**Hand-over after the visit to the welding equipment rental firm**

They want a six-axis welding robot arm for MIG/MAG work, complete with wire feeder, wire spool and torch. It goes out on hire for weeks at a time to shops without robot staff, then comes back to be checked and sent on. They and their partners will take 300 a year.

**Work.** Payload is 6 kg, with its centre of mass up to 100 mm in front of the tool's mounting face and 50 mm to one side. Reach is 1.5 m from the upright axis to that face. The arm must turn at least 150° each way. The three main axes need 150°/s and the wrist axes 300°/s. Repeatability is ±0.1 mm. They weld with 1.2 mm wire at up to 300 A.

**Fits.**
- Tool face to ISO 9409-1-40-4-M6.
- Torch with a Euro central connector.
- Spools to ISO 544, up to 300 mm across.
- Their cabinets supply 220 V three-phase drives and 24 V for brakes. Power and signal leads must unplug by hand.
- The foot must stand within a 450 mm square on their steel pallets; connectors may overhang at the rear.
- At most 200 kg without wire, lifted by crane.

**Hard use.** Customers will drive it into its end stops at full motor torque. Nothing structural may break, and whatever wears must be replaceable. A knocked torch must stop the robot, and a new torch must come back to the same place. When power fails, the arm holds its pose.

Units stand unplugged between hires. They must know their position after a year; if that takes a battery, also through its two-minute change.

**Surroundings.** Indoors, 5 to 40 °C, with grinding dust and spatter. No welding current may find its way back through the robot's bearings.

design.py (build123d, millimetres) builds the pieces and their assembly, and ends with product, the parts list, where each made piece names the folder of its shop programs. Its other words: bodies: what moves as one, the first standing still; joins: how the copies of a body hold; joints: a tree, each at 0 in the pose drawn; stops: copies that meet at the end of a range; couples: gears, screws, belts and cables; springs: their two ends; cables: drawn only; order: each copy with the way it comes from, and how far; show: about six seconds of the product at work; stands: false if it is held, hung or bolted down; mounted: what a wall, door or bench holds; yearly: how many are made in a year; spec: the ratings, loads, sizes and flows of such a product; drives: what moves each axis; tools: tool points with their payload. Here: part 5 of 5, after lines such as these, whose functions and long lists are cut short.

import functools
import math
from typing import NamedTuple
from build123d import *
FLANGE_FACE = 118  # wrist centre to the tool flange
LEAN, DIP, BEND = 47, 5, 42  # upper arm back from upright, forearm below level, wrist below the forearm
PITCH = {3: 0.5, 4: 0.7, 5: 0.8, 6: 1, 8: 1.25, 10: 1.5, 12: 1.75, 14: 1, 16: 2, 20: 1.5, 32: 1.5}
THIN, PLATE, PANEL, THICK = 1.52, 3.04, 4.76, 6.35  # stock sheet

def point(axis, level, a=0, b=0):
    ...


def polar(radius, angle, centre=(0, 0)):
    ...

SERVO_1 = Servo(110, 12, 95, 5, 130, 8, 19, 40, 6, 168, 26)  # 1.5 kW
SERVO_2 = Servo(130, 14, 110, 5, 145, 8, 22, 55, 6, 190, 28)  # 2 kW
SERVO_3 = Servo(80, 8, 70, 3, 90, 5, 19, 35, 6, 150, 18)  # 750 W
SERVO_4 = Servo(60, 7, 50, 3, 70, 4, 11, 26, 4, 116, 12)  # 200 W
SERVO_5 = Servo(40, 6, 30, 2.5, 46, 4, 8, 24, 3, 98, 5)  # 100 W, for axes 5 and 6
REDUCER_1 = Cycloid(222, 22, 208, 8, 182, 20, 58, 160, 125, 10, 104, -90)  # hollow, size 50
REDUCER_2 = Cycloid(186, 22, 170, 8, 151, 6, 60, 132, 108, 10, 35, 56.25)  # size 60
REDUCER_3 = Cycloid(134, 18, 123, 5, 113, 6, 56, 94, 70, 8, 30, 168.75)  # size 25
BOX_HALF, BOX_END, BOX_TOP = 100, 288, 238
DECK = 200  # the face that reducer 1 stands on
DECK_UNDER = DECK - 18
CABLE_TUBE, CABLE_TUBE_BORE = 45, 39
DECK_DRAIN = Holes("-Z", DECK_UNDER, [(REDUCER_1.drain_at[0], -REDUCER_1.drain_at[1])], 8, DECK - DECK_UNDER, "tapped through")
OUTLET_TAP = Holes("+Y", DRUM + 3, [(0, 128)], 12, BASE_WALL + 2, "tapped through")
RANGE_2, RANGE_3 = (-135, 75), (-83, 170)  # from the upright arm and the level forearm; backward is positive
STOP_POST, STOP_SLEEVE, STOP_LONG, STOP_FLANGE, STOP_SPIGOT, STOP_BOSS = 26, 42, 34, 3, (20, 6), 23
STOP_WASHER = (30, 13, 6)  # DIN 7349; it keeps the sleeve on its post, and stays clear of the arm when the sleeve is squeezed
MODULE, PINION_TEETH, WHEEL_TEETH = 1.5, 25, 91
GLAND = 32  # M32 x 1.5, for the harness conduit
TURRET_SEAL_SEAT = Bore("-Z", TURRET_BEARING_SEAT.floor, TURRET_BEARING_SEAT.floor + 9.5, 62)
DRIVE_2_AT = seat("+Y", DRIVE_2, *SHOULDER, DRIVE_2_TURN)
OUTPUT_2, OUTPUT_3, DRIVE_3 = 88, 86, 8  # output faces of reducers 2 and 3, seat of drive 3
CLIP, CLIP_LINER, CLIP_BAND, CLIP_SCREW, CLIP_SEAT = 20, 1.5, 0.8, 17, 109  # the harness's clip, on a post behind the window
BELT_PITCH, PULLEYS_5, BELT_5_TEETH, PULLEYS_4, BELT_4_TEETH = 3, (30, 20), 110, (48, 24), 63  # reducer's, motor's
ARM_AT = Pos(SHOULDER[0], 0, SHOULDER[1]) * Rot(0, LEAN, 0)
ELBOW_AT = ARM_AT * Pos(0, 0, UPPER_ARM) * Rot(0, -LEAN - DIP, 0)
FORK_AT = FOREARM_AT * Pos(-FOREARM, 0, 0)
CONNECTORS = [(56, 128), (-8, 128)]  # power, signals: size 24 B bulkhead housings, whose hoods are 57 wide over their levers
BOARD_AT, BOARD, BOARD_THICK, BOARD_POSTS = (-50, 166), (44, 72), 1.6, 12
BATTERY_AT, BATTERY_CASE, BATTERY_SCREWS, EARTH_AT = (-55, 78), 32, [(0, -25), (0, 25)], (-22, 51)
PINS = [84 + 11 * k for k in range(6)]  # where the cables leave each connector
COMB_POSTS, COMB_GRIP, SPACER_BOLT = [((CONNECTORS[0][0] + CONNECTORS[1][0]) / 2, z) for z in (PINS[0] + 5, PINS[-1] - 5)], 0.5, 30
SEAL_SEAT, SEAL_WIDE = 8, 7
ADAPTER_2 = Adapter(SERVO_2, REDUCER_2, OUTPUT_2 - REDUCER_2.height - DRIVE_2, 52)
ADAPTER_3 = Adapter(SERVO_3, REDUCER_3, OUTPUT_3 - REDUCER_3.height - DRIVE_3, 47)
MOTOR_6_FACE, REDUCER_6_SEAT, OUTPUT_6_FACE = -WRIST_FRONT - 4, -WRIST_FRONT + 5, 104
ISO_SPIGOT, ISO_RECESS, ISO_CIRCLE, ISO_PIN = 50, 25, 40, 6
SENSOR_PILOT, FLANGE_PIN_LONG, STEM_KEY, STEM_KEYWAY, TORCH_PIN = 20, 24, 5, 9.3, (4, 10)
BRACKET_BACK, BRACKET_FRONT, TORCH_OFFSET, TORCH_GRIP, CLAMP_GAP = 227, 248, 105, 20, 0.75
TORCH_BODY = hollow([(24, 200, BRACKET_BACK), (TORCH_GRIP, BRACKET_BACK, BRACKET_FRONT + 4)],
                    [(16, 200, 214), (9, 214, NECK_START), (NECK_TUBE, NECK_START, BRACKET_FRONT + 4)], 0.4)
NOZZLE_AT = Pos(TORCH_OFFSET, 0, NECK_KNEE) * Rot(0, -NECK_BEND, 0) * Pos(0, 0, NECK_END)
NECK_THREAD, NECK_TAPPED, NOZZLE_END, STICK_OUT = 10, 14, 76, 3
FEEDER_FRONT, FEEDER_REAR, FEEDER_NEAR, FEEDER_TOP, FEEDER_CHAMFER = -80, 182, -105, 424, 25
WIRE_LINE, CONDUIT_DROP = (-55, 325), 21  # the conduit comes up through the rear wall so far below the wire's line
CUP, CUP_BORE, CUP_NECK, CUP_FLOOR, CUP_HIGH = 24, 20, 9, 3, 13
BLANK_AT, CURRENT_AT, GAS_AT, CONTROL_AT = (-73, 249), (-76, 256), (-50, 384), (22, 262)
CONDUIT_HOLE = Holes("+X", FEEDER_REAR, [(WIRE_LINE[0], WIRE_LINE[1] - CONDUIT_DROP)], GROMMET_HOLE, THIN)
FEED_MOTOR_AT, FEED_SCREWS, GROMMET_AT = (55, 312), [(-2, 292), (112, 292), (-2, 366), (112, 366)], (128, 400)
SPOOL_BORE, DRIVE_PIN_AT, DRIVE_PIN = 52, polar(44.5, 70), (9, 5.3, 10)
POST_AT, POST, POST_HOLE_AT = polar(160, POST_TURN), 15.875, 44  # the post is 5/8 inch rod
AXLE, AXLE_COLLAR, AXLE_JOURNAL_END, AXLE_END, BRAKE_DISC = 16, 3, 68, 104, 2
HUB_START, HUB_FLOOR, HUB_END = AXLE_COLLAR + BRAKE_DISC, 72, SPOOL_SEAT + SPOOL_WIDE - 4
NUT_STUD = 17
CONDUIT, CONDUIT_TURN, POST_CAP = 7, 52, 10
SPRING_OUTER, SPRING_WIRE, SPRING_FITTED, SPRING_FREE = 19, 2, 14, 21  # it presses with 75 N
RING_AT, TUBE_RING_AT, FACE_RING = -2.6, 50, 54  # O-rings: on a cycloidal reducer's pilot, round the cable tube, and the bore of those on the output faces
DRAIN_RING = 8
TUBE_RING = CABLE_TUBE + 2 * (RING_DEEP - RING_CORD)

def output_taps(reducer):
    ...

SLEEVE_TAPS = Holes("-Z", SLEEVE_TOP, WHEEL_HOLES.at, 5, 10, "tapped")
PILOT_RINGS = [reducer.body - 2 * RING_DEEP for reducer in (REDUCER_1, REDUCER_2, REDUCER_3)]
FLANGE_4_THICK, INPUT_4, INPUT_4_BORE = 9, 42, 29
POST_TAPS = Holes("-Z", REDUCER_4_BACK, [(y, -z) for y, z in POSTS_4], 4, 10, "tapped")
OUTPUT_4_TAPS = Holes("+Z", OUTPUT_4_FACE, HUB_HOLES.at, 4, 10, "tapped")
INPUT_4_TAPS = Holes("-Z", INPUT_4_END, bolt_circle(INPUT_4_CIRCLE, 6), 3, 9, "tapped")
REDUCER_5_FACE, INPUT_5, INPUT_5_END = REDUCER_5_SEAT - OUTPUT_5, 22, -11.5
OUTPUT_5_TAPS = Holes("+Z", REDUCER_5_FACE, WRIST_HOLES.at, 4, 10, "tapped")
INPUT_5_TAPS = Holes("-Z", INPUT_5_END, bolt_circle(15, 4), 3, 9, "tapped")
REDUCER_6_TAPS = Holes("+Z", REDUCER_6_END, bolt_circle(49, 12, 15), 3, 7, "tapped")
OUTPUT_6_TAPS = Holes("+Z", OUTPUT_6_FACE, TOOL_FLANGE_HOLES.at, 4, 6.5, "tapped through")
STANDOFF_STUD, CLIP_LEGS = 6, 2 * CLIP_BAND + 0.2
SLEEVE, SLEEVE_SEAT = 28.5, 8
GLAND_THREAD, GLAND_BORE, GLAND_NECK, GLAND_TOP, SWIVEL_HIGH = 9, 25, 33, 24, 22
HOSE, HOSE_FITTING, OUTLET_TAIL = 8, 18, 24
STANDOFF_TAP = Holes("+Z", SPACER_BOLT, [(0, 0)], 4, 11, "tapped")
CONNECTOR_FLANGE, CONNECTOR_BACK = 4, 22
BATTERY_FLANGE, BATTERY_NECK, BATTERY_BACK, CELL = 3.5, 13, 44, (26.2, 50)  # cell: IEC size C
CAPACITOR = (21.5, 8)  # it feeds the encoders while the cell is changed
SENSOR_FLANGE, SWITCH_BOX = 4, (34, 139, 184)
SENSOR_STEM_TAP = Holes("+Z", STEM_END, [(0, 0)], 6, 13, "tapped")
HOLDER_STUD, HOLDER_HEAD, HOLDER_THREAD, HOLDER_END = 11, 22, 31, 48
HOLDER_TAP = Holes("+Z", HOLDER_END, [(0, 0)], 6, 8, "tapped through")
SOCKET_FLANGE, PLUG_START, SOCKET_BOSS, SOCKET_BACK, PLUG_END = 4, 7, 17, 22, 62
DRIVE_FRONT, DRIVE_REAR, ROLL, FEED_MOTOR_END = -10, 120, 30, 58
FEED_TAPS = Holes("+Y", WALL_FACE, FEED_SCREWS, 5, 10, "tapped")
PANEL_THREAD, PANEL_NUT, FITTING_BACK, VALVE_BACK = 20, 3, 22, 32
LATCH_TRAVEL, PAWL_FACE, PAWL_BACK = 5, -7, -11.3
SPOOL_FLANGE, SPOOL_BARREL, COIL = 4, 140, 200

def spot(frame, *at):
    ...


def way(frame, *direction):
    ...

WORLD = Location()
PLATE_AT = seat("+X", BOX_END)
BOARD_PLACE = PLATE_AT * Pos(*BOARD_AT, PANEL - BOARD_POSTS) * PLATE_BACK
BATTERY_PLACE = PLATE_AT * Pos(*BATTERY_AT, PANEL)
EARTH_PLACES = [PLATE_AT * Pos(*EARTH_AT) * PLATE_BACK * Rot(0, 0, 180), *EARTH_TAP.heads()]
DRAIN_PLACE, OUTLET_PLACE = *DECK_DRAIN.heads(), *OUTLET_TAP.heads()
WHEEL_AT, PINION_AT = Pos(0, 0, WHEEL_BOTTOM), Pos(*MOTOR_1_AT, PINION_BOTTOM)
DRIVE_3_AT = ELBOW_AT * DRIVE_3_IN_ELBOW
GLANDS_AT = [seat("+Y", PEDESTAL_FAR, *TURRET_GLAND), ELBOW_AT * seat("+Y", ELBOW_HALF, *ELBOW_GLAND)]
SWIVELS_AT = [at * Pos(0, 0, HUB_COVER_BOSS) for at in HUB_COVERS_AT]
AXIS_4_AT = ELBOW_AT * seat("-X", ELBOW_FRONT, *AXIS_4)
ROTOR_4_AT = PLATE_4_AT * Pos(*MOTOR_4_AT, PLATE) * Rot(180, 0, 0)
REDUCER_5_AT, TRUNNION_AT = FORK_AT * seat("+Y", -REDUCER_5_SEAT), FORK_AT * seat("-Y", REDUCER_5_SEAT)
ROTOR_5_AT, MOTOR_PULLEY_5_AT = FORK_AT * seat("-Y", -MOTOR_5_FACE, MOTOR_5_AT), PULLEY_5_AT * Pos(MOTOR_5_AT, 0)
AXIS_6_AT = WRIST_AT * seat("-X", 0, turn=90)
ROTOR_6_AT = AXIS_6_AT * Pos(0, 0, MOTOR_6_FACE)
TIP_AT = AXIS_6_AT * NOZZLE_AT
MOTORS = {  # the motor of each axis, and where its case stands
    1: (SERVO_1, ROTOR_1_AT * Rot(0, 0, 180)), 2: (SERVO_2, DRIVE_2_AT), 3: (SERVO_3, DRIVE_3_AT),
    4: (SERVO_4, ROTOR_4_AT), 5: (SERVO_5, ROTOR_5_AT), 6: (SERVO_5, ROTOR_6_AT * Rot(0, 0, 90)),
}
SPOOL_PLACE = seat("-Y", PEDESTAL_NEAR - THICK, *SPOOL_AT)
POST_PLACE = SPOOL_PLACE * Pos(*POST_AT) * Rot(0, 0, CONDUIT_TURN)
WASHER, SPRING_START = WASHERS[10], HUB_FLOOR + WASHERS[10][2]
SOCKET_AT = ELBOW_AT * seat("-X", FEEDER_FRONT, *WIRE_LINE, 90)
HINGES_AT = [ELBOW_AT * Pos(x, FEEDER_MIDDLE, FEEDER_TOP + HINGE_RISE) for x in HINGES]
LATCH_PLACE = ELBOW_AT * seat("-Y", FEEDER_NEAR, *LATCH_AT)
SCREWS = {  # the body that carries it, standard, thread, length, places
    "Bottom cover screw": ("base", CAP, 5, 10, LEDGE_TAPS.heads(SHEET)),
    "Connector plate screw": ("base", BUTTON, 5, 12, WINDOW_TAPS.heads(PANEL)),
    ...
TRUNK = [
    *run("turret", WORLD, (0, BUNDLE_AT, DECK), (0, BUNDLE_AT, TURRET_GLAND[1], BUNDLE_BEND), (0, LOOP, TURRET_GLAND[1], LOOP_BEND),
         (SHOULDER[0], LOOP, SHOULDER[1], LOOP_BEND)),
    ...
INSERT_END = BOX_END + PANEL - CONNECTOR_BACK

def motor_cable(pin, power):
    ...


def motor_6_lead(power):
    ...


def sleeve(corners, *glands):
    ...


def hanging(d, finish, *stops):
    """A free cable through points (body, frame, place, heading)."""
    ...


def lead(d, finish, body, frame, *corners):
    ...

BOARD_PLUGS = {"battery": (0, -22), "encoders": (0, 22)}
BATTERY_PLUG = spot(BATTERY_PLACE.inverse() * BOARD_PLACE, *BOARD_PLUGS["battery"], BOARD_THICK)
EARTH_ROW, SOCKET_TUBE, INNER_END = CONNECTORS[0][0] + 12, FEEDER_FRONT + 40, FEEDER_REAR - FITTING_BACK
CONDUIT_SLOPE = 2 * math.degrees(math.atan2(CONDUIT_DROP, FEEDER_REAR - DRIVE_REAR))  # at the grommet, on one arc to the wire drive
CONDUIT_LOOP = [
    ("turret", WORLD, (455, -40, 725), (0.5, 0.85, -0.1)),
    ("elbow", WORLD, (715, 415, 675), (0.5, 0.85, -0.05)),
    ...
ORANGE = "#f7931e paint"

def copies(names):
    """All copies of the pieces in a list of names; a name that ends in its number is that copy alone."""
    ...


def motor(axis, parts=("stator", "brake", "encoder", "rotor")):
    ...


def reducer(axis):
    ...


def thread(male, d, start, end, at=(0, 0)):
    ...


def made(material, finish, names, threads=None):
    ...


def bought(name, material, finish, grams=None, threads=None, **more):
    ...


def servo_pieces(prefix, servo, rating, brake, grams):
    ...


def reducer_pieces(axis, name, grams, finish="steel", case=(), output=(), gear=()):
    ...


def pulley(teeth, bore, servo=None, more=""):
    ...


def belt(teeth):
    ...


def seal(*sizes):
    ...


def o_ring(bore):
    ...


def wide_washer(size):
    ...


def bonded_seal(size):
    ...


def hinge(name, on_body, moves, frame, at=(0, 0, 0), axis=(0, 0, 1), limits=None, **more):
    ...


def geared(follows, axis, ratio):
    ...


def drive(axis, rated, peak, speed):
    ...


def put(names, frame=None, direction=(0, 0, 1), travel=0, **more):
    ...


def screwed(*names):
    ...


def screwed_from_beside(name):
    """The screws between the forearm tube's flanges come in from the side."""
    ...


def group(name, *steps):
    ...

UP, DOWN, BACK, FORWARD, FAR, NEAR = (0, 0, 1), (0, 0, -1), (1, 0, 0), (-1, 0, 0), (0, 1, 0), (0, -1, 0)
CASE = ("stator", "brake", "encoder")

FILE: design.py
BODIES = {
    "base": "Base, Reducer 1 output, Tube O-ring, Drain O-ring",
    "turret": f"Turret, Reducer 1 case, O-ring 1, Wheel bearing outer ring, Seal 1, Motor O-ring, Turret plug seal, {motor(1, CASE)}, Turret hood, Shoulder adapter, Seal 2, Reducer 2 case, O-ring 2, {motor(2, CASE)}, Shoulder cap, "
              "Buffer post-1, Buffer post-2, Shoulder buffer, Buffer washer-1, Buffer washer-2, "
              "Gland body-1, Gland seal-1, Gland dome nut-1, Spool bracket, Guard back, Guard band, Spool axle, Axle nut, Brake disc, Brake washer, Brake spring, Brake nut, Conduit post",
    "wheel 1": "Centre wheel, Reducer 1 input, Wheel bearing inner ring",
    "rotor 1": "Motor 1 rotor, Pinion",
    "rotor 2": "Motor 2 rotor, Reducer 2 input, Input gear seal-1",
    "spool": "Spool hub, Drive pin, Spool, Wire coil, Spool nut",
    "upper arm": "Upper arm, Reducer 2 output, Reducer 3 output, Lower hub cover, Upper hub cover, Arm window cover, Swivel gland, Output O-ring, Arm plug seal, Clip band, Clip liner, "
                 "Lower hub washer, Upper hub washer",
    "elbow": f"Elbow housing, Elbow buffer, Elbow adapter, Seal 3, Reducer 3 case, O-ring 3, {motor(3, CASE)}, Elbow cap, Elbow rear cover, Gland body-2, Gland seal-2, Gland dome nut-2, Reducer 4 case, Motor standoff, Motor plate 4, {motor(4, CASE)}, Belt 4, "
             "Buffer post-3, Buffer post-4, Buffer washer-3, Buffer washer-4, Wrist comb standoff, Wrist comb, Supply tab, Insulating cup, Feeder washer, Cup cap, "
             "Feeder spacer, Feeder chassis, Feeder wall, Feeder cover, Chassis nut, Socket nut, Wall nut, Hinge fixed leaf, Wire drive, Torch socket, Torch plug, Current socket, Control socket, Gas valve, Panel nut, Hole plug, Grommet",
    "rotor 3": "Motor 3 rotor, Reducer 3 input, Input gear seal-2",
    "input 4": "Reducer 4 input, Pulley 4",
    "rotor 4": "Motor 4 rotor, Motor pulley 4",
    "lid": "Feeder lid, Lid nut, Hinge lid leaf, Latch body",
    "latch": "Latch slider",
    "forearm": f"Forearm tube, Reducer 4 output, Forearm hub, Forearm cable guide, Fork, Fork cover, Reducer 5 case, Motor plate 5, {motor(5, CASE)}, Belt 5, Trunnion, Trunnion liner, Wrist plug, Wrist bearing inner ring",
    "input 5": "Reducer 5 input, Pulley 5",
    "rotor 5": "Wrist motor rotor-1, Motor pulley 5",
    "wrist": f"Wrist body, Reducer 5 output, Wrist bearing outer ring, Wrist adapter, Reducer 6 case, {motor(6, CASE)}",
    "rotor 6": "Wrist motor rotor-2, Reducer 6 input",
    "tool": "Tool flange, Reducer 6 output, Flange pin, Sensor adapter, Collision sensor, Torch bracket, Stem washer, Torch pin, Torch clamp, Torch body, Torch neck, Tip holder, Contact tip, Gas nozzle",
}
LOCKS = {  # thread lock holds the others; it would crack plastics, and would seize the grease plugs
    **dict.fromkeys(("Battery screw", "Comb screw", "Torch socket screw", "Post screw", "Conduit set screw", "Guard screw", "Wrist comb screw",
                     "Wrist plug screw", "Feeder screw", "Spool bracket screw", "Drive pin screw"), ", nylon patch"),
    **dict.fromkeys(("Turret grease plug", "Arm grease plug"), ""),
}
WHEEL_BEARING_NAME, HINGE_NAME = "thin section ball bearing 61811, 55 x 72 x 9", "torque hinge 72 x 40, 0.6 N m, for M4"
LATCH_NAME, FITTING_THREAD = "flush slide latch with return spring, snap-in, for a cut-out of 25 x 40", thread(True, PANEL_THREAD, 0, -10)
BATTERY_NAME, CLIP_NAME = "panel battery holder for one C cell, with screw cap and leads", f"P-clip {CLIP} mm, band 12 wide, rubber-lined steel, M5"
GLAND_NAME = f"conduit fitting M32 x 1.5 with a strain relief insert, for conduit {SLEEVE}, nylon, IP68"
TORCH_NAME = "robot MIG torch, air cooled, 350 A, neck bent 30 degrees, with an index hole, insulated from its jacket"
NECK_TAP = [{"male": False, "d": NECK_THREAD, "pitch": PITCH[NECK_THREAD], "from": spot(NOZZLE_AT, 0, 0, 0), "to": spot(NOZZLE_AT, 0, 0, -NECK_TAPPED)}]

product = {
    "name": "Six-axis welding robot arm",
    "yearly": 300,
    "pieces": {
        **made("cast iron", ORANGE, "Base"),
        **made("ductile iron", ORANGE, "Turret"),
        # The foundry delivers its A356 castings solution treated and aged (T6), as the loads on the links need.
        **made("aluminium A356", ORANGE, "Turret hood, Shoulder cap, Upper arm, Elbow housing, Elbow cap, Elbow rear cover, Forearm tube, Fork, Fork cover, Wrist body"),
        **made("aluminium 6061-T6", ORANGE, "Lower hub cover, Upper hub cover, Forearm hub, Wrist adapter"),
        **made("aluminium 6061-T6", "aluminium", "Shoulder adapter, Elbow adapter, Sensor adapter, Torch bracket, Torch clamp"),
        **made("steel DC01", ORANGE, "Bottom cover, Arm window cover, Feeder chassis, Feeder wall, Feeder cover, Feeder lid"),
        **made("mild steel S235", "zinc steel", "Motor plate 4, Motor plate 5"),
        **made("steel DC01", "dark grey paint", "Supply tab"),
        **made("mild steel S235", ORANGE, "Connector plate, Spool bracket"),
        **made("case-hardening steel 16MnCr5", "steel", "Centre wheel, Pinion"),
        **made("steel C45", "blackened steel", "Trunnion"),
        **made("alloy steel 42CrMo4", "blackened steel", "Buffer post"),
        **made("steel C45", ORANGE, "Tool flange, Stop buffer"),
        **made("TPU", "#f7931e plastic", "Stop buffer pad"),
        **made("free-cutting steel 11SMnPb30", "zinc steel", "Spool axle", thread(True, 10, AXLE_JOURNAL_END + 3, AXLE_END) + thread(True, 12, -3, -THICK - 16)),
        **made("free-cutting steel 11SMnPb30", "blackened steel", "Base cable tube"),
        **made("spring steel", "steel", "Brake spring"),
        **made("acetal (POM)", "black plastic", "Cable comb, Wrist comb, Forearm cable guide, Trunnion liner, Feeder spacer, Conduit post"),
        **made("acetal (POM)", "black plastic", "Spool hub", thread(False, GLAND, HUB_END, HUB_END - 17)),
        **made("acetal (POM)", "black plastic", "Spool nut", thread(True, GLAND, -3, -NUT_STUD)),
        **made("acrylic", "clear", "Guard back, Guard band"),
        **made("FR4", "green plastic", "Battery board"),
        **servo_pieces("Motor 1", SERVO_1, "1.5 kW, 4.8 N m", 6, 7000),
        **servo_pieces("Motor 2", SERVO_2, "2 kW, 6.4 N m", 12, 10500),
        **servo_pieces("Motor 3", SERVO_3, "750 W, 2.4 N m", 2.5, 3400),
        **servo_pieces("Motor 4", SERVO_4, "200 W, 0.64 N m", 1.3, 1400),
        **servo_pieces("Wrist motor", SERVO_5, "100 W, 0.32 N m", 0.32, 650),
        **reducer_pieces(1, "cycloidal reducer, hollow, size 50, 32.5 to 1, 490 N m, with main bearings", (7400, 6000, 1200), output=[output_taps(REDUCER_1)],
                         gear=[SLEEVE_TAPS]),
        **reducer_pieces(2, "cycloidal reducer, size 60, 121 to 1, 600 N m, with main bearings", (3700, 5000, 250), output=[output_taps(REDUCER_2)]),
        **reducer_pieces(3, "cycloidal reducer, size 25, 126 to 1, 245 N m, with main bearings", (1700, 2000, 140), output=[output_taps(REDUCER_3)]),
        **reducer_pieces(4, "strain wave reducer, hollow unit 25, 50 to 1, 39 N m, bore 29, with crossed roller bearing and three M4 threads in its back",
                         (1200, 520, 380), case=[POST_TAPS], output=[OUTPUT_4_TAPS], gear=[INPUT_4_TAPS]),
        **reducer_pieces(5, "strain wave reducer, flat unit 20, 50 to 1, 17 N m, with crossed roller bearing", (330, 270, 60), output=[OUTPUT_5_TAPS],
                         gear=[INPUT_5_TAPS]),
        **reducer_pieces(6, "strain wave reducer, high-torque unit 14, 50 to 1, 7 N m, with crossed roller bearing", (300, 200, 40), ORANGE, case=[REDUCER_6_TAPS],
                         output=[OUTPUT_6_TAPS]),
        **{f"O-ring {k + 1}": o_ring(bore) for k, bore in enumerate(PILOT_RINGS)},
        "Tube O-ring": o_ring(TUBE_RING),
        "Drain O-ring": o_ring(DRAIN_RING),
        "Motor O-ring": o_ring(SERVO_1.pilot),
        "Output O-ring": o_ring(FACE_RING),
        "Input gear seal": bonded_seal(6),
        **{name: bonded_seal(8) for name in ("Turret plug seal", "Arm plug seal")},
        "Seal 1": seal(CABLE_TUBE, TURRET_SEAL_SEAT.d, 8),
        "Seal 2": seal(REDUCER_2.input, ADAPTER_2.seal, SEAL_WIDE),
        "Seal 3": seal(REDUCER_3.input, ADAPTER_3.seal, SEAL_WIDE),
        **{f"Wheel bearing {side} ring": bought(WHEEL_BEARING_NAME, "bearing steel 100Cr6", "steel", grams) for side, grams in (("inner", 28), ("outer", 55))},
        **{f"Wrist bearing {side} ring": bought("deep groove ball bearing 6005 2RS, 25 x 47 x 12", "bearing steel 100Cr6", "steel") for side in ("inner", "outer")},
        "Pulley 4": pulley(PULLEYS_4[0], INPUT_4_BORE, more=f", one flange, collar bored {INPUT_4} H7"),
        "Pulley 5": pulley(PULLEYS_5[0], f"{INPUT_5} H7", more=", with a web for four M3"),
        "Motor pulley 4": pulley(PULLEYS_4[1], SERVO_4.shaft, SERVO_4),
        "Motor pulley 5": pulley(PULLEYS_5[1], SERVO_5.shaft, SERVO_5),
        "Belt 4": belt(BELT_4_TEETH),
        "Belt 5": belt(BELT_5_TEETH),
        **{name: bought(f"steel spacer bolt M4 x {SPACER_BOLT}, male and female", "free-cutting steel 11SMnPb30", "zinc steel",
                        threads=thread(True, 4, 0, -STANDOFF_STUD) + STANDOFF_TAP.threads())
           for name in ("Motor standoff", "Comb standoff", "Wrist comb standoff")},
        "Gland body": bought(GLAND_NAME, "PA6", "black plastic", threads=thread(True, GLAND, 0, -GLAND_THREAD)),
        "Gland seal": bought(GLAND_NAME, "rubber", "black rubber"),
        "Gland dome nut": bought(GLAND_NAME, "PA6", "black plastic"),
        "Swivel gland": bought(f"swivel conduit fitting M32 x 1.5, for conduit {SLEEVE}", "PA6", "black plastic", threads=thread(True, GLAND, 0, -GLAND_THREAD)),
        "Clip band": bought(CLIP_NAME, "mild steel S235", "zinc steel"),
        "Clip liner": bought(CLIP_NAME, "rubber", "black rubber", flexible=True),
        "Power connector": bought("keyed heavy-duty bulkhead connector, size 24 B, 46 poles and earth, 500 V 16 A", "aluminium A380", "grey paint", 380),
        "Signal connector": bought("keyed heavy-duty bulkhead connector, size 24 B, 64 poles, 250 V 10 A", "aluminium A380", "grey paint", 360),
        "Board standoff": {"bought": f"STANDOFF M3x{BOARD_POSTS}"},
        "Battery case": bought(BATTERY_NAME, "PA6-GF30", "black plastic", 26, thread(True, BATTERY_CASE, BATTERY_FLANGE, BATTERY_NECK)),
        "Battery cap": bought(BATTERY_NAME, "PA6-GF30", "black plastic", 9, thread(False, BATTERY_CASE, BATTERY_FLANGE, BATTERY_NECK)),
        "Encoder cell": bought("primary lithium cell ER26500, size C, 3.6 V 8.5 Ah", "stainless steel 304", "steel", 53),
        "Backup capacitor": bought("double-layer capacitor 1 F, 5.5 V, coin type, {} x {}".format(*CAPACITOR), "stainless steel 304", "steel", 7),
        "Earth terminal": bought("crimp ring terminal M4, 2.5 mm2", "copper", "steel"),
        **{name: bought(f"polyurethane spring tube {STOP_SLEEVE} x {STOP_POST} x {STOP_LONG}, 90 Shore A", "TPU", "black rubber") for name in ("Shoulder buffer", "Elbow buffer")},
        "Buffer washer": bought("heavy washer DIN7349 M12, {} x {} x {}, zinc steel".format(*STOP_WASHER), "mild steel S235", "zinc steel"),
        "Lower hub washer": {"bought": "ISO7089 M10"},
        "Upper hub washer": {"bought": "ISO7089 M8"},
        **{name: wide_washer(6) for name in ("Stem washer", "Feeder washer")},
        "Drain fitting": bought(f"push-in grease fitting M8 with seal, for a tube of {HOSE}", "brass C360", "brass", threads=thread(True, 8, 0, -7)),
        "Grease outlet": bought(f"grease outlet M12 with seal and cap, for a tube of {HOSE}", "brass C360", "brass", threads=thread(True, 12, 0, -10)),
        "Wrist plug": bought("keyed miniature crimp connector pair with cable clamps and mounting ears, 8 poles, 250 V 5 A", "PA6-GF30", "black plastic"),
        "Insulating cup": bought(f"insulating screw cup M6, {CUP} x {CUP_HIGH}, neck {CUP_NECK}", "PBT-GF30", "black plastic"),
        "Cup cap": bought(f"push-in insulating cap for a bore of {CUP_BORE}", "PA6", "black plastic"),
        "Drive pin": bought("steel spacer sleeve {} x {} x {}".format(*DRIVE_PIN), "free-cutting steel 11SMnPb30", "zinc steel"),
        "Torch pin": {"bought": "ISO2338 {}x{}".format(*TORCH_PIN)},
        "Flange pin": {"bought": f"ISO2338 {ISO_PIN}x{FLANGE_PIN_LONG}"},
        "Collision sensor": bought("torch collision sensor with pilot, pin hole and keyed stem, spring centred, normally closed switch 24 V", "aluminium 6061-T6", "aluminium", 420,
                                   SENSOR_STEM_TAP.threads()),
        "Torch body": bought(TORCH_NAME, "brass C360", "brass"),
        "Torch neck": bought(TORCH_NAME, "brass C260", "brass", 230, NECK_TAP),
        "Tip holder": bought("MIG tip holder with gas diffuser and insulating collar, M10 to M6", "brass C360", "brass",
                             threads=thread(True, NECK_THREAD, 0, -HOLDER_STUD) + thread(True, 14, HOLDER_HEAD, HOLDER_THREAD) + HOLDER_TAP.threads()),
        "Contact tip": bought("MIG contact tip M6, for 1.2 wire", "copper", "brass", threads=thread(True, 6, HOLDER_END, HOLDER_END - 7)),
        "Gas nozzle": bought("MIG gas nozzle, conical, insulated M14 x 1 thread", "brass C360", "brass", threads=thread(False, 14, HOLDER_HEAD, HOLDER_THREAD)),
        "Wire drive": bought("four-roll wire drive with gearmotor 24 V 80 W on an insulating base, with conduit coupling, 1.5 to 22 m/min", "aluminium A380",
                             "dark grey paint", 2400, FEED_TAPS.threads()),
        "Torch socket": bought("Euro central torch socket, insulated, 350 A", "PA6-GF30", "black plastic", 190, thread(True, GLAND, PLUG_START, SOCKET_BOSS)),
        "Torch plug": bought("Euro central torch plug with wing nut, 350 A", "PA6-GF30", "dark grey plastic", 160, thread(False, GLAND, PLUG_START, SOCKET_BOSS)),
        "Current socket": bought("insulated welding current panel plug 350 A, M20 x 1.5", "brass C360", "black plastic", threads=FITTING_THREAD),
        "Control socket": bought("keyed circular panel socket, 7 poles, 48 V 10 A, M20 x 1.5", "PA6", "black plastic", 30, FITTING_THREAD),
        "Gas valve": bought("solenoid gas valve 24 V 5 W, normally closed, panel thread M20 x 1.5", "brass C360", "brass", 120, thread(True, PANEL_THREAD, 0, 10)),
        "Panel nut": bought("thin panel nut M20x1.5, hexagon 24, 3 thick, brass", "brass C360", "brass", threads=thread(False, PANEL_THREAD, 0, PANEL_NUT)),
        "Hole plug": bought("snap-in blanking cap for a hole of 22", "PA6", "black plastic"),
        "Grommet": bought("rubber grommet for a 20 mm hole, 20 x 15, 1.5 mm panel", "rubber", "black rubber", 1.9, flexible=True),
        **{name: {"bought": "CLINCH M4"} for name in ("Chassis nut", "Socket nut", "Wall nut", "Lid nut")},
        **{name: bought(HINGE_NAME, "zinc", ORANGE) for name in ("Hinge fixed leaf", "Hinge lid leaf")},
        **{name: bought(LATCH_NAME, "PA6", "dark grey plastic") for name in ("Latch body", "Latch slider")},
        "Spool": bought("wire spool D270, bore 52, with drive hole", "PS", "black plastic"),
        "Wire coil": bought("uncoppered MAG welding wire 1.2, 8 kg left on the spool", "mild steel S235", "blackened steel", 8000),
        "Brake disc": bought("friction washer 50 x 16.5 x 2", "phenolic laminate", "dark grey plastic"),
        "Brake washer": {"bought": "ISO7089 M10"},
        "Brake nut": {"bought": "ISO7040 M10"},
        "Axle nut": {"bought": "ISO7040 M12"},
        **{name: {"bought": f"{standard} M{d}x{length}{LOCKS.get(name, ', thread lock')}", "finish": "blackened steel"}
           for name, (_, standard, d, length, _) in SCREWS.items()},
    },
    "bodies": {body: copies(", ".join([names, *[name for name, screw in SCREWS.items() if screw[0] == body]])) for body, names in BODIES.items()},
    "joins": [
        *[[copy, host, "press"] for names, host in (("Board standoff", "Connector plate-1"), ("Seal 1", "Turret-1"), ("Wheel bearing inner ring", "Centre wheel-1"),
            ("Seal 2", "Shoulder adapter-1"),
                                                    ("Seal 3", "Elbow adapter-1"), ("Wrist bearing inner ring", "Trunnion-1"), ("Flange pin", "Tool flange-1"),
                                                    ("Torch pin", "Torch bracket-1"), ("Trunnion liner", "Trunnion-1"),
                                                    ("Chassis nut, Socket nut", "Feeder chassis-1"), ("Wall nut", "Feeder wall-1"), ("Lid nut", "Feeder lid-1"))
                                                    for copy in copies(names)],
        ["Feeder wall-1", "Feeder chassis-1", "weld"],
        *[[cap, cup, "press"] for cap, cup in zip(copies("Cup cap"), copies("Insulating cup"))],
        ["Hole plug-1", "Feeder chassis-1", "snap"],
        ["Grommet-1", "Feeder wall-1", "snap"],
        ["Grommet-2", "Feeder chassis-1", "snap"],
        ["Latch body-1", "Feeder lid-1", "snap"],
        ["Guard band-1", "Guard back-1", "glue"],
        *[[pad, "Stop buffer-1", "glue"] for pad in copies("Stop buffer pad")],
        ["Wire coil-1", "Spool-1", "linked"],
        ["Backup capacitor-1", "Battery board-1", "glue"],
        ["Torch clamp-1", "Torch body-1", "clamp"],
    ],
    # Buffers stand 2 to 3 degrees past both ends of axes 1, 2 and 3. They take the drive's peak torque; after a hit at full speed they are renewed.
    # Each range is the axis's own. With the arm folded or low, the controller's envelope stops axes 2, 3 and 5 short of base, spool and floor
    "joints": [
        hinge("axis 1", "base", "turret", WORLD, (0, 0, DECK), UP, [-165, 165]),
        hinge("axis 2", "turret", "upper arm", ARM_AT, (0, OUTPUT_2, 0), FAR, [end - LEAN for end in RANGE_2]),
        hinge("axis 3", "upper arm", "elbow", ELBOW_AT, (0, OUTPUT_3, 0), FAR, [end + LEAN + DIP for end in RANGE_3]),
        hinge("axis 4", "elbow", "forearm", AXIS_4_AT, limits=[-180, 180]),
        hinge("axis 5", "forearm", "wrist", FORK_AT, axis=FAR, limits=[BEND - 130, BEND + 130]),
        hinge("axis 6", "wrist", "tool", AXIS_6_AT, (0, 0, OUTPUT_6_FACE), limits=[-360, 360]),
        hinge("wheel 1", "turret", "wheel 1", WHEEL_AT),
        hinge("rotor 1", "turret", "rotor 1", PINION_AT),
        hinge("rotor 2", "turret", "rotor 2", DRIVE_2_AT),
        hinge("rotor 3", "elbow", "rotor 3", DRIVE_3_AT),
        hinge("input 4", "elbow", "input 4", AXIS_4_AT),
        hinge("rotor 4", "elbow", "rotor 4", ROTOR_4_AT),
        hinge("input 5", "forearm", "input 5", REDUCER_5_AT),
        hinge("rotor 5", "forearm", "rotor 5", ROTOR_5_AT, axis=DOWN),
        hinge("rotor 6", "wrist", "rotor 6", ROTOR_6_AT),
        hinge("spool", "turret", "spool", SPOOL_PLACE, holds_by=["Brake disc-1", "Spool hub-1"]),
        hinge("feeder lid", "elbow", "lid", HINGES_AT[0], axis=FORWARD, limits=[0, 180], after={"latch": LATCH_TRAVEL},
              holds_by=["Hinge fixed leaf-1", "Hinge lid leaf-1"]),
        {"name": "latch", "type": "slide", "on": "lid", "moves": "latch", "at": spot(LATCH_PLACE, 0, 0, -6), "axis": way(ELBOW_AT, *UP), "range": [0, LATCH_TRAVEL]},
    ],
    "stops": [
        {"joint": "feeder lid", "at": 0, "between": ["Feeder lid-1", "Feeder chassis-1"]},
        {"joint": "feeder lid", "at": 180, "between": ["Lid leaf screw-1", "Fixed leaf screw-1"]},
        *[{"joint": "latch", "at": at, "between": ["Latch slider-1", "Latch body-1"]} for at in (0, LATCH_TRAVEL)],
    ],
    "couples": [
        geared("wheel 1", 1, 32.5),
        {"follows": "rotor 1", "drive": "wheel 1", "ratio": -WHEEL_TEETH / PINION_TEETH, "between": ["Pinion-1", "Centre wheel-1"]},
        geared("rotor 2", 2, 121),
        geared("rotor 3", 3, -126),
        geared("input 4", 4, -50),
        {"follows": "rotor 4", "drive": "input 4", "between": ["Motor pulley 4-1", "Pulley 4-1"], "belt": "Belt 4-1"},
        geared("input 5", 5, -50),
        {"follows": "rotor 5", "drive": "input 5", "between": ["Motor pulley 5-1", "Pulley 5-1"], "belt": "Belt 5-1"},
        geared("rotor 6", 6, -50),
    ],
    "springs": [{"copy": "Brake spring-1", "from": ["turret", spot(SPOOL_PLACE, 0, 0, SPRING_START)],
                 "to": ["turret", spot(SPOOL_PLACE, 0, 0, SPRING_START + SPRING_FITTED)]}],
    # Each rating is the lesser of the reducer's and of the motor's through its gearing, at 80% (cycloidal) or 65 to 70% (strain wave).
    "drives": [drive(1, 450, 1200, 175), drive(2, 600, 1500, 175), drive(3, 240, 610, 185), drive(4, 39, 98, 330), drive(5, 16, 39, 360), drive(6, 7, 23, 600)],
    "tools": [{"on": "Tool flange-1", "at": spot(AXIS_6_AT, 0, 0, FLANGE_FACE), "payload_kg": 6}],
    # Supply rails. The cabinet holds the six drives, the 24 V supply and the two-channel stop circuit, which cuts the drives and drops the brakes.
    #   220 V three-phase from drives 1 to 6, through the power connector: one orange cable to each motor, with its earth core and brake pair;
    #     peak 27 A on axis 1 and 33 A on axis 2 (2.5 mm2, two poles a phase), 14 A on axis 3, 5 A on axis 4, 3 A on axes 5 and 6.
    #   24 V, 3.2 A from the cabinet's brake outputs: the six brakes, in the same cables. Earth: from the power connector to the plate's and the base's own screws.
    #   5 V, 1 A from the drives, through the signal connector: one green cable to each encoder, with its data pair and battery pair.
    #   3.6 V, 0.6 mA from the encoder cell: through the battery board, with its fuse, diode and capacitor (behind 100 ohms), and the signal connector to the six encoders.
    #   24 V, 4 A from the welding source, through the feeder's control socket: the wire drive and the gas valve.
    #   24 V, 10 mA from the cabinet's stop input, through the same socket and the torch cable: the collision sensor.
    #   Welding current to 350 A, through the current socket, a lead of 70 mm2, the torch socket and the torch cable to the contact tip; it returns
    #     through the work. The welding source's own bundle (current, gas, control) is clamped to the turret, the upper arm and the supply tab.
    "cables": [
        *[motor_cable(pin, power) for power in (True, False) for pin in range(len(PINS))],
        sleeve(TRUNK[2:4], GLANDS_AT[0], SWIVELS_AT[0]),
        sleeve(TRUNK[6:9], SWIVELS_AT[1], GLANDS_AT[1]),
        *[motor_6_lead(power) for power in (True, False)],
        lead(HOSE, "white plastic", "base", WORLD, spot(DRAIN_PLACE, 0, 0, HOSE_FITTING), (*DECK_DRAIN.at[0], OUTLET_TAP.at[0][1]), spot(OUTLET_PLACE, 0, 0, -OUTLET_TAIL)),
        *[lead(1.8, colour, "base", BATTERY_PLACE, (x, 0, -BATTERY_BACK), (x, 0, -58), (x, BATTERY_PLUG[1], -58), (x, *BATTERY_PLUG[1:]))
          for x, colour in ((1.25, "red rubber"), (-1.25, "black rubber"))],
        lead(4, "grey rubber", "base", BOARD_PLACE, (*BOARD_PLUGS["encoders"], BOARD_THICK), (*BOARD_PLUGS["encoders"], 32), (BOARD_AT[0] - CONNECTORS[1][0], 4, 32),
             (BOARD_AT[0] - CONNECTORS[1][0], 4, CONNECTOR_BACK - BOARD_POSTS)),
        lead(3.5, "yellow rubber", "base", PLATE_AT, spot(PLATE_AT.inverse() * EARTH_PLACES[0], 16, 0, 2.5), (10, EARTH_AT[1], -2.5), (EARTH_ROW - 20, 56, -44),
             (EARTH_ROW, 76, -44), (EARTH_ROW, 76, INSERT_END - BOX_END)),
        lead(3.5, "yellow rubber", "base", WORLD, spot(EARTH_PLACES[1], 16, 0, 2.5), (110, 0, DECK_UNDER - 2.5), (150, 40, 154), (215, EARTH_ROW, 154),
             (INSERT_END, EARTH_ROW, 154)),
        lead(16, "black rubber", "elbow", ELBOW_AT, (INNER_END, *CURRENT_AT), (SOCKET_TUBE, -66, CURRENT_AT[1]), (SOCKET_TUBE, WIRE_LINE[0], WIRE_LINE[1] - 7)),
        lead(6, "blue rubber", "elbow", ELBOW_AT, (FEEDER_REAR - VALVE_BACK, *GAS_AT), (SOCKET_TUBE, WIRE_LINE[0], GAS_AT[1]),
             (SOCKET_TUBE, WIRE_LINE[0], WIRE_LINE[1] + 7)),
        lead(5, "black rubber", "elbow", ELBOW_AT, (INNER_END, CONTROL_AT[0], CONTROL_AT[1] - 3), (FEED_MOTOR_AT[0], CONTROL_AT[0], CONTROL_AT[1] - 3),
             (FEED_MOTOR_AT[0], CONTROL_AT[0], FEED_MOTOR_AT[1] - 32)),
        lead(3.5, "black rubber", "elbow", ELBOW_AT, (INNER_END, CONTROL_AT[0] + 3, CONTROL_AT[1] + 3), (GROMMET_AT[0] + 2.2, CONTROL_AT[0] + 3, CONTROL_AT[1] + 3),
             (GROMMET_AT[0] + 2.2, CONTROL_AT[0] + 3, GROMMET_AT[1]),
             (GROMMET_AT[0] + 2.2, GAS_AT[0], GROMMET_AT[1]), (FEEDER_REAR - VALVE_BACK + 4, GAS_AT[0], GROMMET_AT[1])),
        lead(3.5, "grey rubber", "elbow", ELBOW_AT, (INNER_END, CONTROL_AT[0] - 3, CONTROL_AT[1] + 3), (GROMMET_AT[0] - 2.2, CONTROL_AT[0] - 3, CONTROL_AT[1] + 3),
             (GROMMET_AT[0] - 2.2, CONTROL_AT[0] - 3, GROMMET_AT[1]),
             (GROMMET_AT[0] - 2.2, WIRE_LINE[0], GROMMET_AT[1]), (FEEDER_FRONT + 16, WIRE_LINE[0], GROMMET_AT[1]),
             (FEEDER_FRONT + 16, WIRE_LINE[0], WIRE_LINE[1] + 16.5)),
        lead(3, "grey rubber", "tool", AXIS_6_AT, (SWITCH_BOX[0] - 6, 0, SWITCH_BOX[2] + 8), (SWITCH_BOX[0] - 6, 0, 204), (44, 9, 223), (72, 9, 223),
             (TORCH_OFFSET - 11, 4.8, 221)),
        lead(1.2, "steel", "turret", SPOOL_PLACE, (*polar(COIL / 2 + 0.6, 0), POST_HOLE_AT), spot(SPOOL_PLACE.inverse() * POST_PLACE, -26, 0, POST_HOLE_AT),
             spot(SPOOL_PLACE.inverse() * POST_PLACE, -POST / 2, 0, POST_HOLE_AT)),
        hanging(CONDUIT, "black rubber", *[("turret", POST_PLACE, (side * POST / 2, 0, POST_HOLE_AT), BACK) for side in (-1, 1)], *CONDUIT_LOOP,
                ("elbow", ELBOW_AT, (FEEDER_REAR, *CONDUIT_HOLE.at[0]), point("Y", 0, *polar(1, 180 - CONDUIT_SLOPE))),
                ("elbow", ELBOW_AT, (DRIVE_REAR, *WIRE_LINE), FORWARD)),

        hanging(24, "black rubber", ("elbow", SOCKET_AT, (0, 0, PLUG_END), UP), ("elbow", WORLD, (-200, -28, 1224), (-1, 0.09, -0.22)),
                ("tool", AXIS_6_AT, (TORCH_OFFSET, 0, TORCH_BODY[1][1]), UP)),
    ],
    "order": [
        put("Base"),
        group("stop buffer", put("Stop buffer"), put("Stop buffer pad-1", WORLD, FAR, 20), put("Stop buffer pad-2", WORLD, NEAR, 20)),
        put("@stop buffer", WORLD, UP, 40), put("Buffer screw", path=[(0, 0, -80), (140, 0, 0)]),
        group("centre wheel", put("Centre wheel"), put("Wheel bearing inner ring, Wheel bearing outer ring", WORLD, UP, 20)),
        group("reducer 1", put(reducer(1)), put("O-ring 1", WORLD, UP, 40), put("Tube O-ring, Drain O-ring", WORLD, DOWN, 20), put("@centre wheel", WORLD, UP, 20),
              *screwed("Wheel screw")),
        group("turret", put("Turret"), put("Seal 1", WORLD, DOWN, 80), put("@reducer 1", WORLD, DOWN, 70), *screwed("Reducer 1 screw", "Turret blanking screw")),
        put("@turret", WORLD, UP, 90), *screwed("Deck screw"),
        put("Base cable tube", WORLD, DOWN, 340), *screwed("Cable tube screw"),
        put("Earth terminal-2", WORLD, DOWN, 200), put("Earth screw-2", WORLD, DOWN, 200),
        put("Drain fitting", WORLD, DOWN, 200), put("Grease outlet", WORLD, FAR, 60),
        group("motor 1", put(motor(1)), put("Pinion", WORLD, DOWN, 50), *screwed("Pinion set screw")),
        put("Motor O-ring, Turret plug seal", WORLD, UP, 320), put("@motor 1", WORLD, UP, 320), *screwed("Motor 1 screw", "Turret grease plug"),
        group("drive 2", put(reducer(2)), put("O-ring 2", WORLD, NEAR, 40)),
        group("adapter 2", put("Shoulder adapter"), put("Seal 2", WORLD, FAR, 30), put("@drive 2", WORLD, FAR, 40), *screwed("Adapter 2 screw", "Drain 2 plug")),
        put("@adapter 2", WORLD, FAR, 190), *screwed("Reducer 2 screw"),
        put(motor(2), WORLD, NEAR, 240), *screwed("Motor 2 screw"), put("Input gear seal-1, Output O-ring-1", WORLD, FAR, 30), *screwed("Input gear 2 screw"),
        *[put(names, WORLD, FAR, 120) for names in ("Buffer post-1, Buffer post-2", "Shoulder buffer", "Buffer washer-1, Buffer washer-2")], *screwed("Shoulder buffer screw"),
        put("Upper arm", WORLD, FAR, 110), put("Lower hub washer", WORLD, FAR, 60), *screwed("Lower hub screw"),
        group("drive 3", put(reducer(3)), put("O-ring 3", WORLD, NEAR, 40)),
        group("adapter 3", put("Elbow adapter"), put("Seal 3", WORLD, FAR, 30), put("@drive 3", WORLD, FAR, 40), *screwed("Adapter 3 screw", "Drain 3 plug")),
        group("elbow", put("Elbow housing"), *[put(names, WORLD, FAR, 50) for names in ("Buffer post-3, Buffer post-4", "Elbow buffer", "Buffer washer-3, Buffer washer-4")],
              *screwed("Elbow buffer screw"), put("@adapter 3", WORLD, FAR, 90), *screwed("Reducer 3 screw"), put(motor(3), WORLD, NEAR, 190), *screwed("Motor 3 screw"),
              put("Input gear seal-2, Output O-ring-2", WORLD, FAR, 40), *screwed("Input gear 3 screw")),
        put("@elbow", WORLD, NEAR, 90), put("Upper hub washer", WORLD, FAR, 60), *screwed("Upper hub screw"), put("Arm plug seal", WORLD, FAR, 60), *screwed("Arm grease plug"),
        group("reducer 4", put(reducer(4)), put("Pulley 4", ELBOW_AT, BACK, 20), *screwed("Pulley 4 screw"), put("Motor standoff", ELBOW_AT, BACK, 40)),
        put("@reducer 4", ELBOW_AT, FORWARD, 80), *screwed("Reducer 4 screw"),
        # Belt 4 is hung on the motor's pulley on the bench, and slides onto pulley 4, which has no flange on that side, as the motor goes in.
        # Each belt is tensioned in its plate's slots, by a spring scale that pulls the motor. To change belt 4, the four wrist cables are
        # unplugged under the fork's far cover and drawn back through it.
        group("motor 4", put(motor(4)), put("Motor plate 4", ELBOW_AT, FORWARD, 40), *screwed("Motor 4 screw"), put("Motor pulley 4", ELBOW_AT, FORWARD, 30),
              *screwed("Motor pulley 4 set screw"), put("Belt 4", in_place="wound")),
        put("@motor 4", path=[way(ELBOW_AT, 30, 0, 0), way(ELBOW_AT, 0, 11, -11), way(ELBOW_AT, 180, 0, 0)]), *screwed("Motor plate 4 screw"),
        put("Wrist comb standoff", ELBOW_AT, BACK, 180), put("Wrist comb", ELBOW_AT, BACK, 150), *screwed("Wrist comb screw"),
        put("Forearm cable guide", ELBOW_AT, FORWARD, 100),
        put("Forearm hub", ELBOW_AT, FORWARD, 40), *screwed("Forearm hub screw"),
        put("Forearm tube", ELBOW_AT, FORWARD, 30), *screwed_from_beside("Tube rear screw"),
        put("Fork", ELBOW_AT, FORWARD, 20), *screwed_from_beside("Tube front screw"),
        group("reducer 5", put(reducer(5)), put("Pulley 5", WORLD, NEAR, 20), *screwed("Pulley 5 screw")),
        put("Wrist body", ELBOW_AT, FORWARD, 150),
        put("@reducer 5", WORLD, NEAR, 40), *screwed("Reducer 5 screw", "Wrist screw"),
        group("motor 5", put(motor(5)), put("Motor plate 5", WORLD, NEAR, 40), *screwed("Motor 5 screw"), put("Motor pulley 5", WORLD, NEAR, 30),
              *screwed("Motor pulley 5 set screw")),
        put("@motor 5", WORLD, NEAR, 130),
        put("Belt 5", in_place="wound"), *screwed("Motor plate 5 screw"),
        group("motor 6", put(motor(6)), put("Wrist adapter", AXIS_6_AT, UP, 40), *screwed("Motor 6 screw")),
        # Motor 6 goes in with its leads on. They are led out through the bearing's seat, and the trunnion is slipped over them.
        put("@motor 6", AXIS_6_AT, UP, 130),
        group("trunnion", put("Trunnion"), put("Wrist bearing inner ring, Wrist bearing outer ring", WORLD, NEAR, 20), put("Trunnion liner", WORLD, FAR, 40)),
        put("@trunnion", WORLD, FAR, 40), *screwed("Trunnion screw"), put("Wrist plug", WORLD, FAR, 20), *screwed("Wrist plug screw"),
        put(reducer(6), AXIS_6_AT, UP, 40), *screwed("Bearing ring screw", "Reducer 6 screw", "Wave generator screw"),
        group("tool flange", put("Tool flange"), put("Flange pin", AXIS_6_AT, UP, 20)),
        put("@tool flange", AXIS_6_AT, UP, 20), *screwed("Tool flange screw"),
        # The covers are laid on liquid gasket, which has no piece
        put("Lower hub cover, Upper hub cover", WORLD, FAR, 20), *screwed("Hub cover screw"),
        *[put(f"Gland body-{k}, Gland seal-{k}, Gland dome nut-{k}", WORLD, FAR, 110) for k in (1, 2)], put("Swivel gland", WORLD, FAR, 30),
        # Each cable comes tested, with its motor's plug on one end and loose crimp contacts on the other. It is drawn in now, contacts first, from its
        # motor through conduits and glands to the base, where the contacts click into their insert. A release tool frees them to change a cable.
        put("Clip band, Clip liner", WORLD, FAR, 50), *screwed("Clip screw"), put("Arm window cover", WORLD, FAR, 20), *screwed("Window cover screw"),
        group("battery board", put("Battery board"), put("Backup capacitor", WORLD, FORWARD, 20)),
        group("connector plate", put("Connector plate"), put("Board standoff", WORLD, BACK, 20), put("Comb standoff", WORLD, FORWARD, 20),
              put("Power connector, Signal connector, Battery case", WORLD, BACK, 60), *screwed("Connector screw", "Battery screw"),
              put("@battery board", WORLD, FORWARD, 50), put("Cable comb, Earth terminal-1", WORLD, FORWARD, 50), *screwed("Board screw", "Comb screw"), put("Earth screw-1", WORLD, FORWARD, 20)),
        put("@connector plate", WORLD, BACK, 60), *screwed("Connector plate screw"),
        put("Encoder cell", WORLD, BACK, 60), put("Battery cap", WORLD, BACK, 20),
        put("Bottom cover", WORLD, DOWN, 20), *screwed("Bottom cover screw"),
        put("Turret hood", path=[(0, 0, 130), (0, -260, 0)]), put("Hood screw", path=[(0, 0, 180), (0, -260, 0)]),
        put("Shoulder cap, Elbow cap", WORLD, NEAR, 90), *screwed("Shoulder cap screw", "Elbow cap screw"),
        put("Elbow rear cover", ELBOW_AT, BACK, 20), put("Supply tab", ELBOW_AT, BACK, 40), *screwed("Rear cover screw"),
        put("Fork cover-1", WORLD, NEAR, 30), put("Fork cover-2", WORLD, FAR, 30), *screwed("Near cover screw", "Far cover screw"),
        group("feeder wall", put("Feeder wall"), put("Wall nut", ELBOW_AT, DOWN, 10)),
        group("feeder", put("Feeder chassis"), put("Chassis nut", WORLD, NEAR, 10), put("Socket nut", ELBOW_AT, BACK, 10), put("@feeder wall", ELBOW_AT, UP, 220),
              put("Grommet-1", WORLD, NEAR, 10), put("Hole plug, Torch socket", ELBOW_AT, FORWARD, 90), *screwed("Torch socket screw"),
              put("Grommet-2", ELBOW_AT, BACK, 40), put("Current socket, Control socket", ELBOW_AT, BACK, 40),
              put("Gas valve, Panel nut-1, Panel nut-2", ELBOW_AT, FORWARD, 30), put("Panel nut-3", ELBOW_AT, BACK, 20)),
        put("Feeder spacer", ELBOW_AT, UP, 20),
        put("@feeder", ELBOW_AT, UP, 30), put("Insulating cup", ELBOW_AT, UP, 20), put("Feeder washer", ELBOW_AT, UP, 20), *screwed("Feeder screw"),
        put("Cup cap", ELBOW_AT, UP, 20),
        put("Wire drive", WORLD, NEAR, 170), *screwed("Wire drive screw"),
        put("Feeder cover", ELBOW_AT, (0, 1, 1), 60), *screwed("Feeder cover screw"),
        group("lid", put("Feeder lid"), put("Lid nut", ELBOW_AT, DOWN, 10), put("Latch body, Latch slider", WORLD, FAR, 20),
              put("Hinge fixed leaf, Hinge lid leaf", ELBOW_AT, UP, 10), *screwed("Lid leaf screw")),
        put("@lid", path=[way(ELBOW_AT, 0, 0, 6), (0, -60, 0), way(ELBOW_AT, 0, 0, 220)]), *screwed("Fixed leaf screw"),
        group("spool holder", put("Spool bracket"), put("Spool axle, Conduit post", WORLD, NEAR, 30), put("Axle nut", WORLD, FAR, 30),
              *screwed("Post screw", "Conduit set screw")),
        put("@spool holder", WORLD, NEAR, 40), *screwed("Spool bracket screw"),
        group("guard", put("Guard back"), put("Guard band", WORLD, NEAR, 20)),
        put("@guard", WORLD, NEAR, 120), *screwed("Guard screw"),
        group("spool hub", put("Spool hub"), put("Drive pin", WORLD, NEAR, 110), *screwed("Drive pin screw")),
        *[put(name, WORLD, NEAR, 120) for name in ("Brake disc", "@spool hub", "Brake washer-1", "Brake spring", "Brake washer-2", "Brake nut")],
        group("spool", put("Spool"), put("Wire coil", in_place="wound")),
        put("@spool", WORLD, NEAR, 120), put("Spool nut", WORLD, NEAR, 30),
        put("Sensor adapter", AXIS_6_AT, UP, 20), *screwed("Sensor adapter screw"),
        put("Collision sensor", AXIS_6_AT, UP, 20), *screwed("Sensor screw"),
        group("torch bracket", put("Torch bracket"), put("Torch pin", AXIS_6_AT, BACK, 20)),
        put("@torch bracket", AXIS_6_AT, UP, 30), put("Stem washer", AXIS_6_AT, UP, 10), *screwed("Stem screw", "Stem set screw"),
        group("torch", put("Torch body, Torch neck"), *[put(name, TIP_AT, UP, 70) for name in ("Tip holder", "Contact tip", "Gas nozzle")]),
        put("@torch", AXIS_6_AT, BACK, 40),
        put("Torch clamp", AXIS_6_AT, BACK, 30), *screwed("Torch clamp screw"),
        put("Torch plug", ELBOW_AT, FORWARD, 30),
    ],
    "show": [
        {"move": {"axis 1": -85, "axis 2": -55, "axis 3": 40, "axis 4": -35, "axis 5": 15, "axis 6": 40}, "seconds": 1.4},
        {"move": {"axis 1": -20, "axis 2": -48, "axis 3": 30, "axis 4": -15, "axis 6": 15, "spool": 120}, "seconds": 1.3, "steady": True},
        {"move": {"axis 1": 40, "axis 2": -55, "axis 3": 40, "axis 4": 25, "axis 6": -30, "spool": 240}, "seconds": 1.3, "steady": True},
        {"move": {"axis 1": 85, "axis 2": -72, "axis 3": 66, "axis 4": 50, "axis 5": -10, "axis 6": -70, "spool": 360}, "seconds": 1.1, "steady": True},
        {"move": {f"axis {axis}": 0 for axis in MOTORS}, "seconds": 1.3},
    ],
    "stands": False,
    "mounted": ["Base-1"],
    # The mass is an estimate: about 155 kg for the arm, and 22 kg for feeder, spool and torch.
    "spec": {
        "grams": 177000, "volts": 220, "mates": [["Tool flange-1", "PCD 40"]],
        "flows": [{"of": "shielding gas", "bar": 0.1, "in": spot(AXIS_6_AT, TORCH_OFFSET, 0, TORCH_BODY[1][1] + 20), "out": spot(TIP_AT, 6, 0, HOLDER_END - 4),
                   "bore": 2}],
    },
}
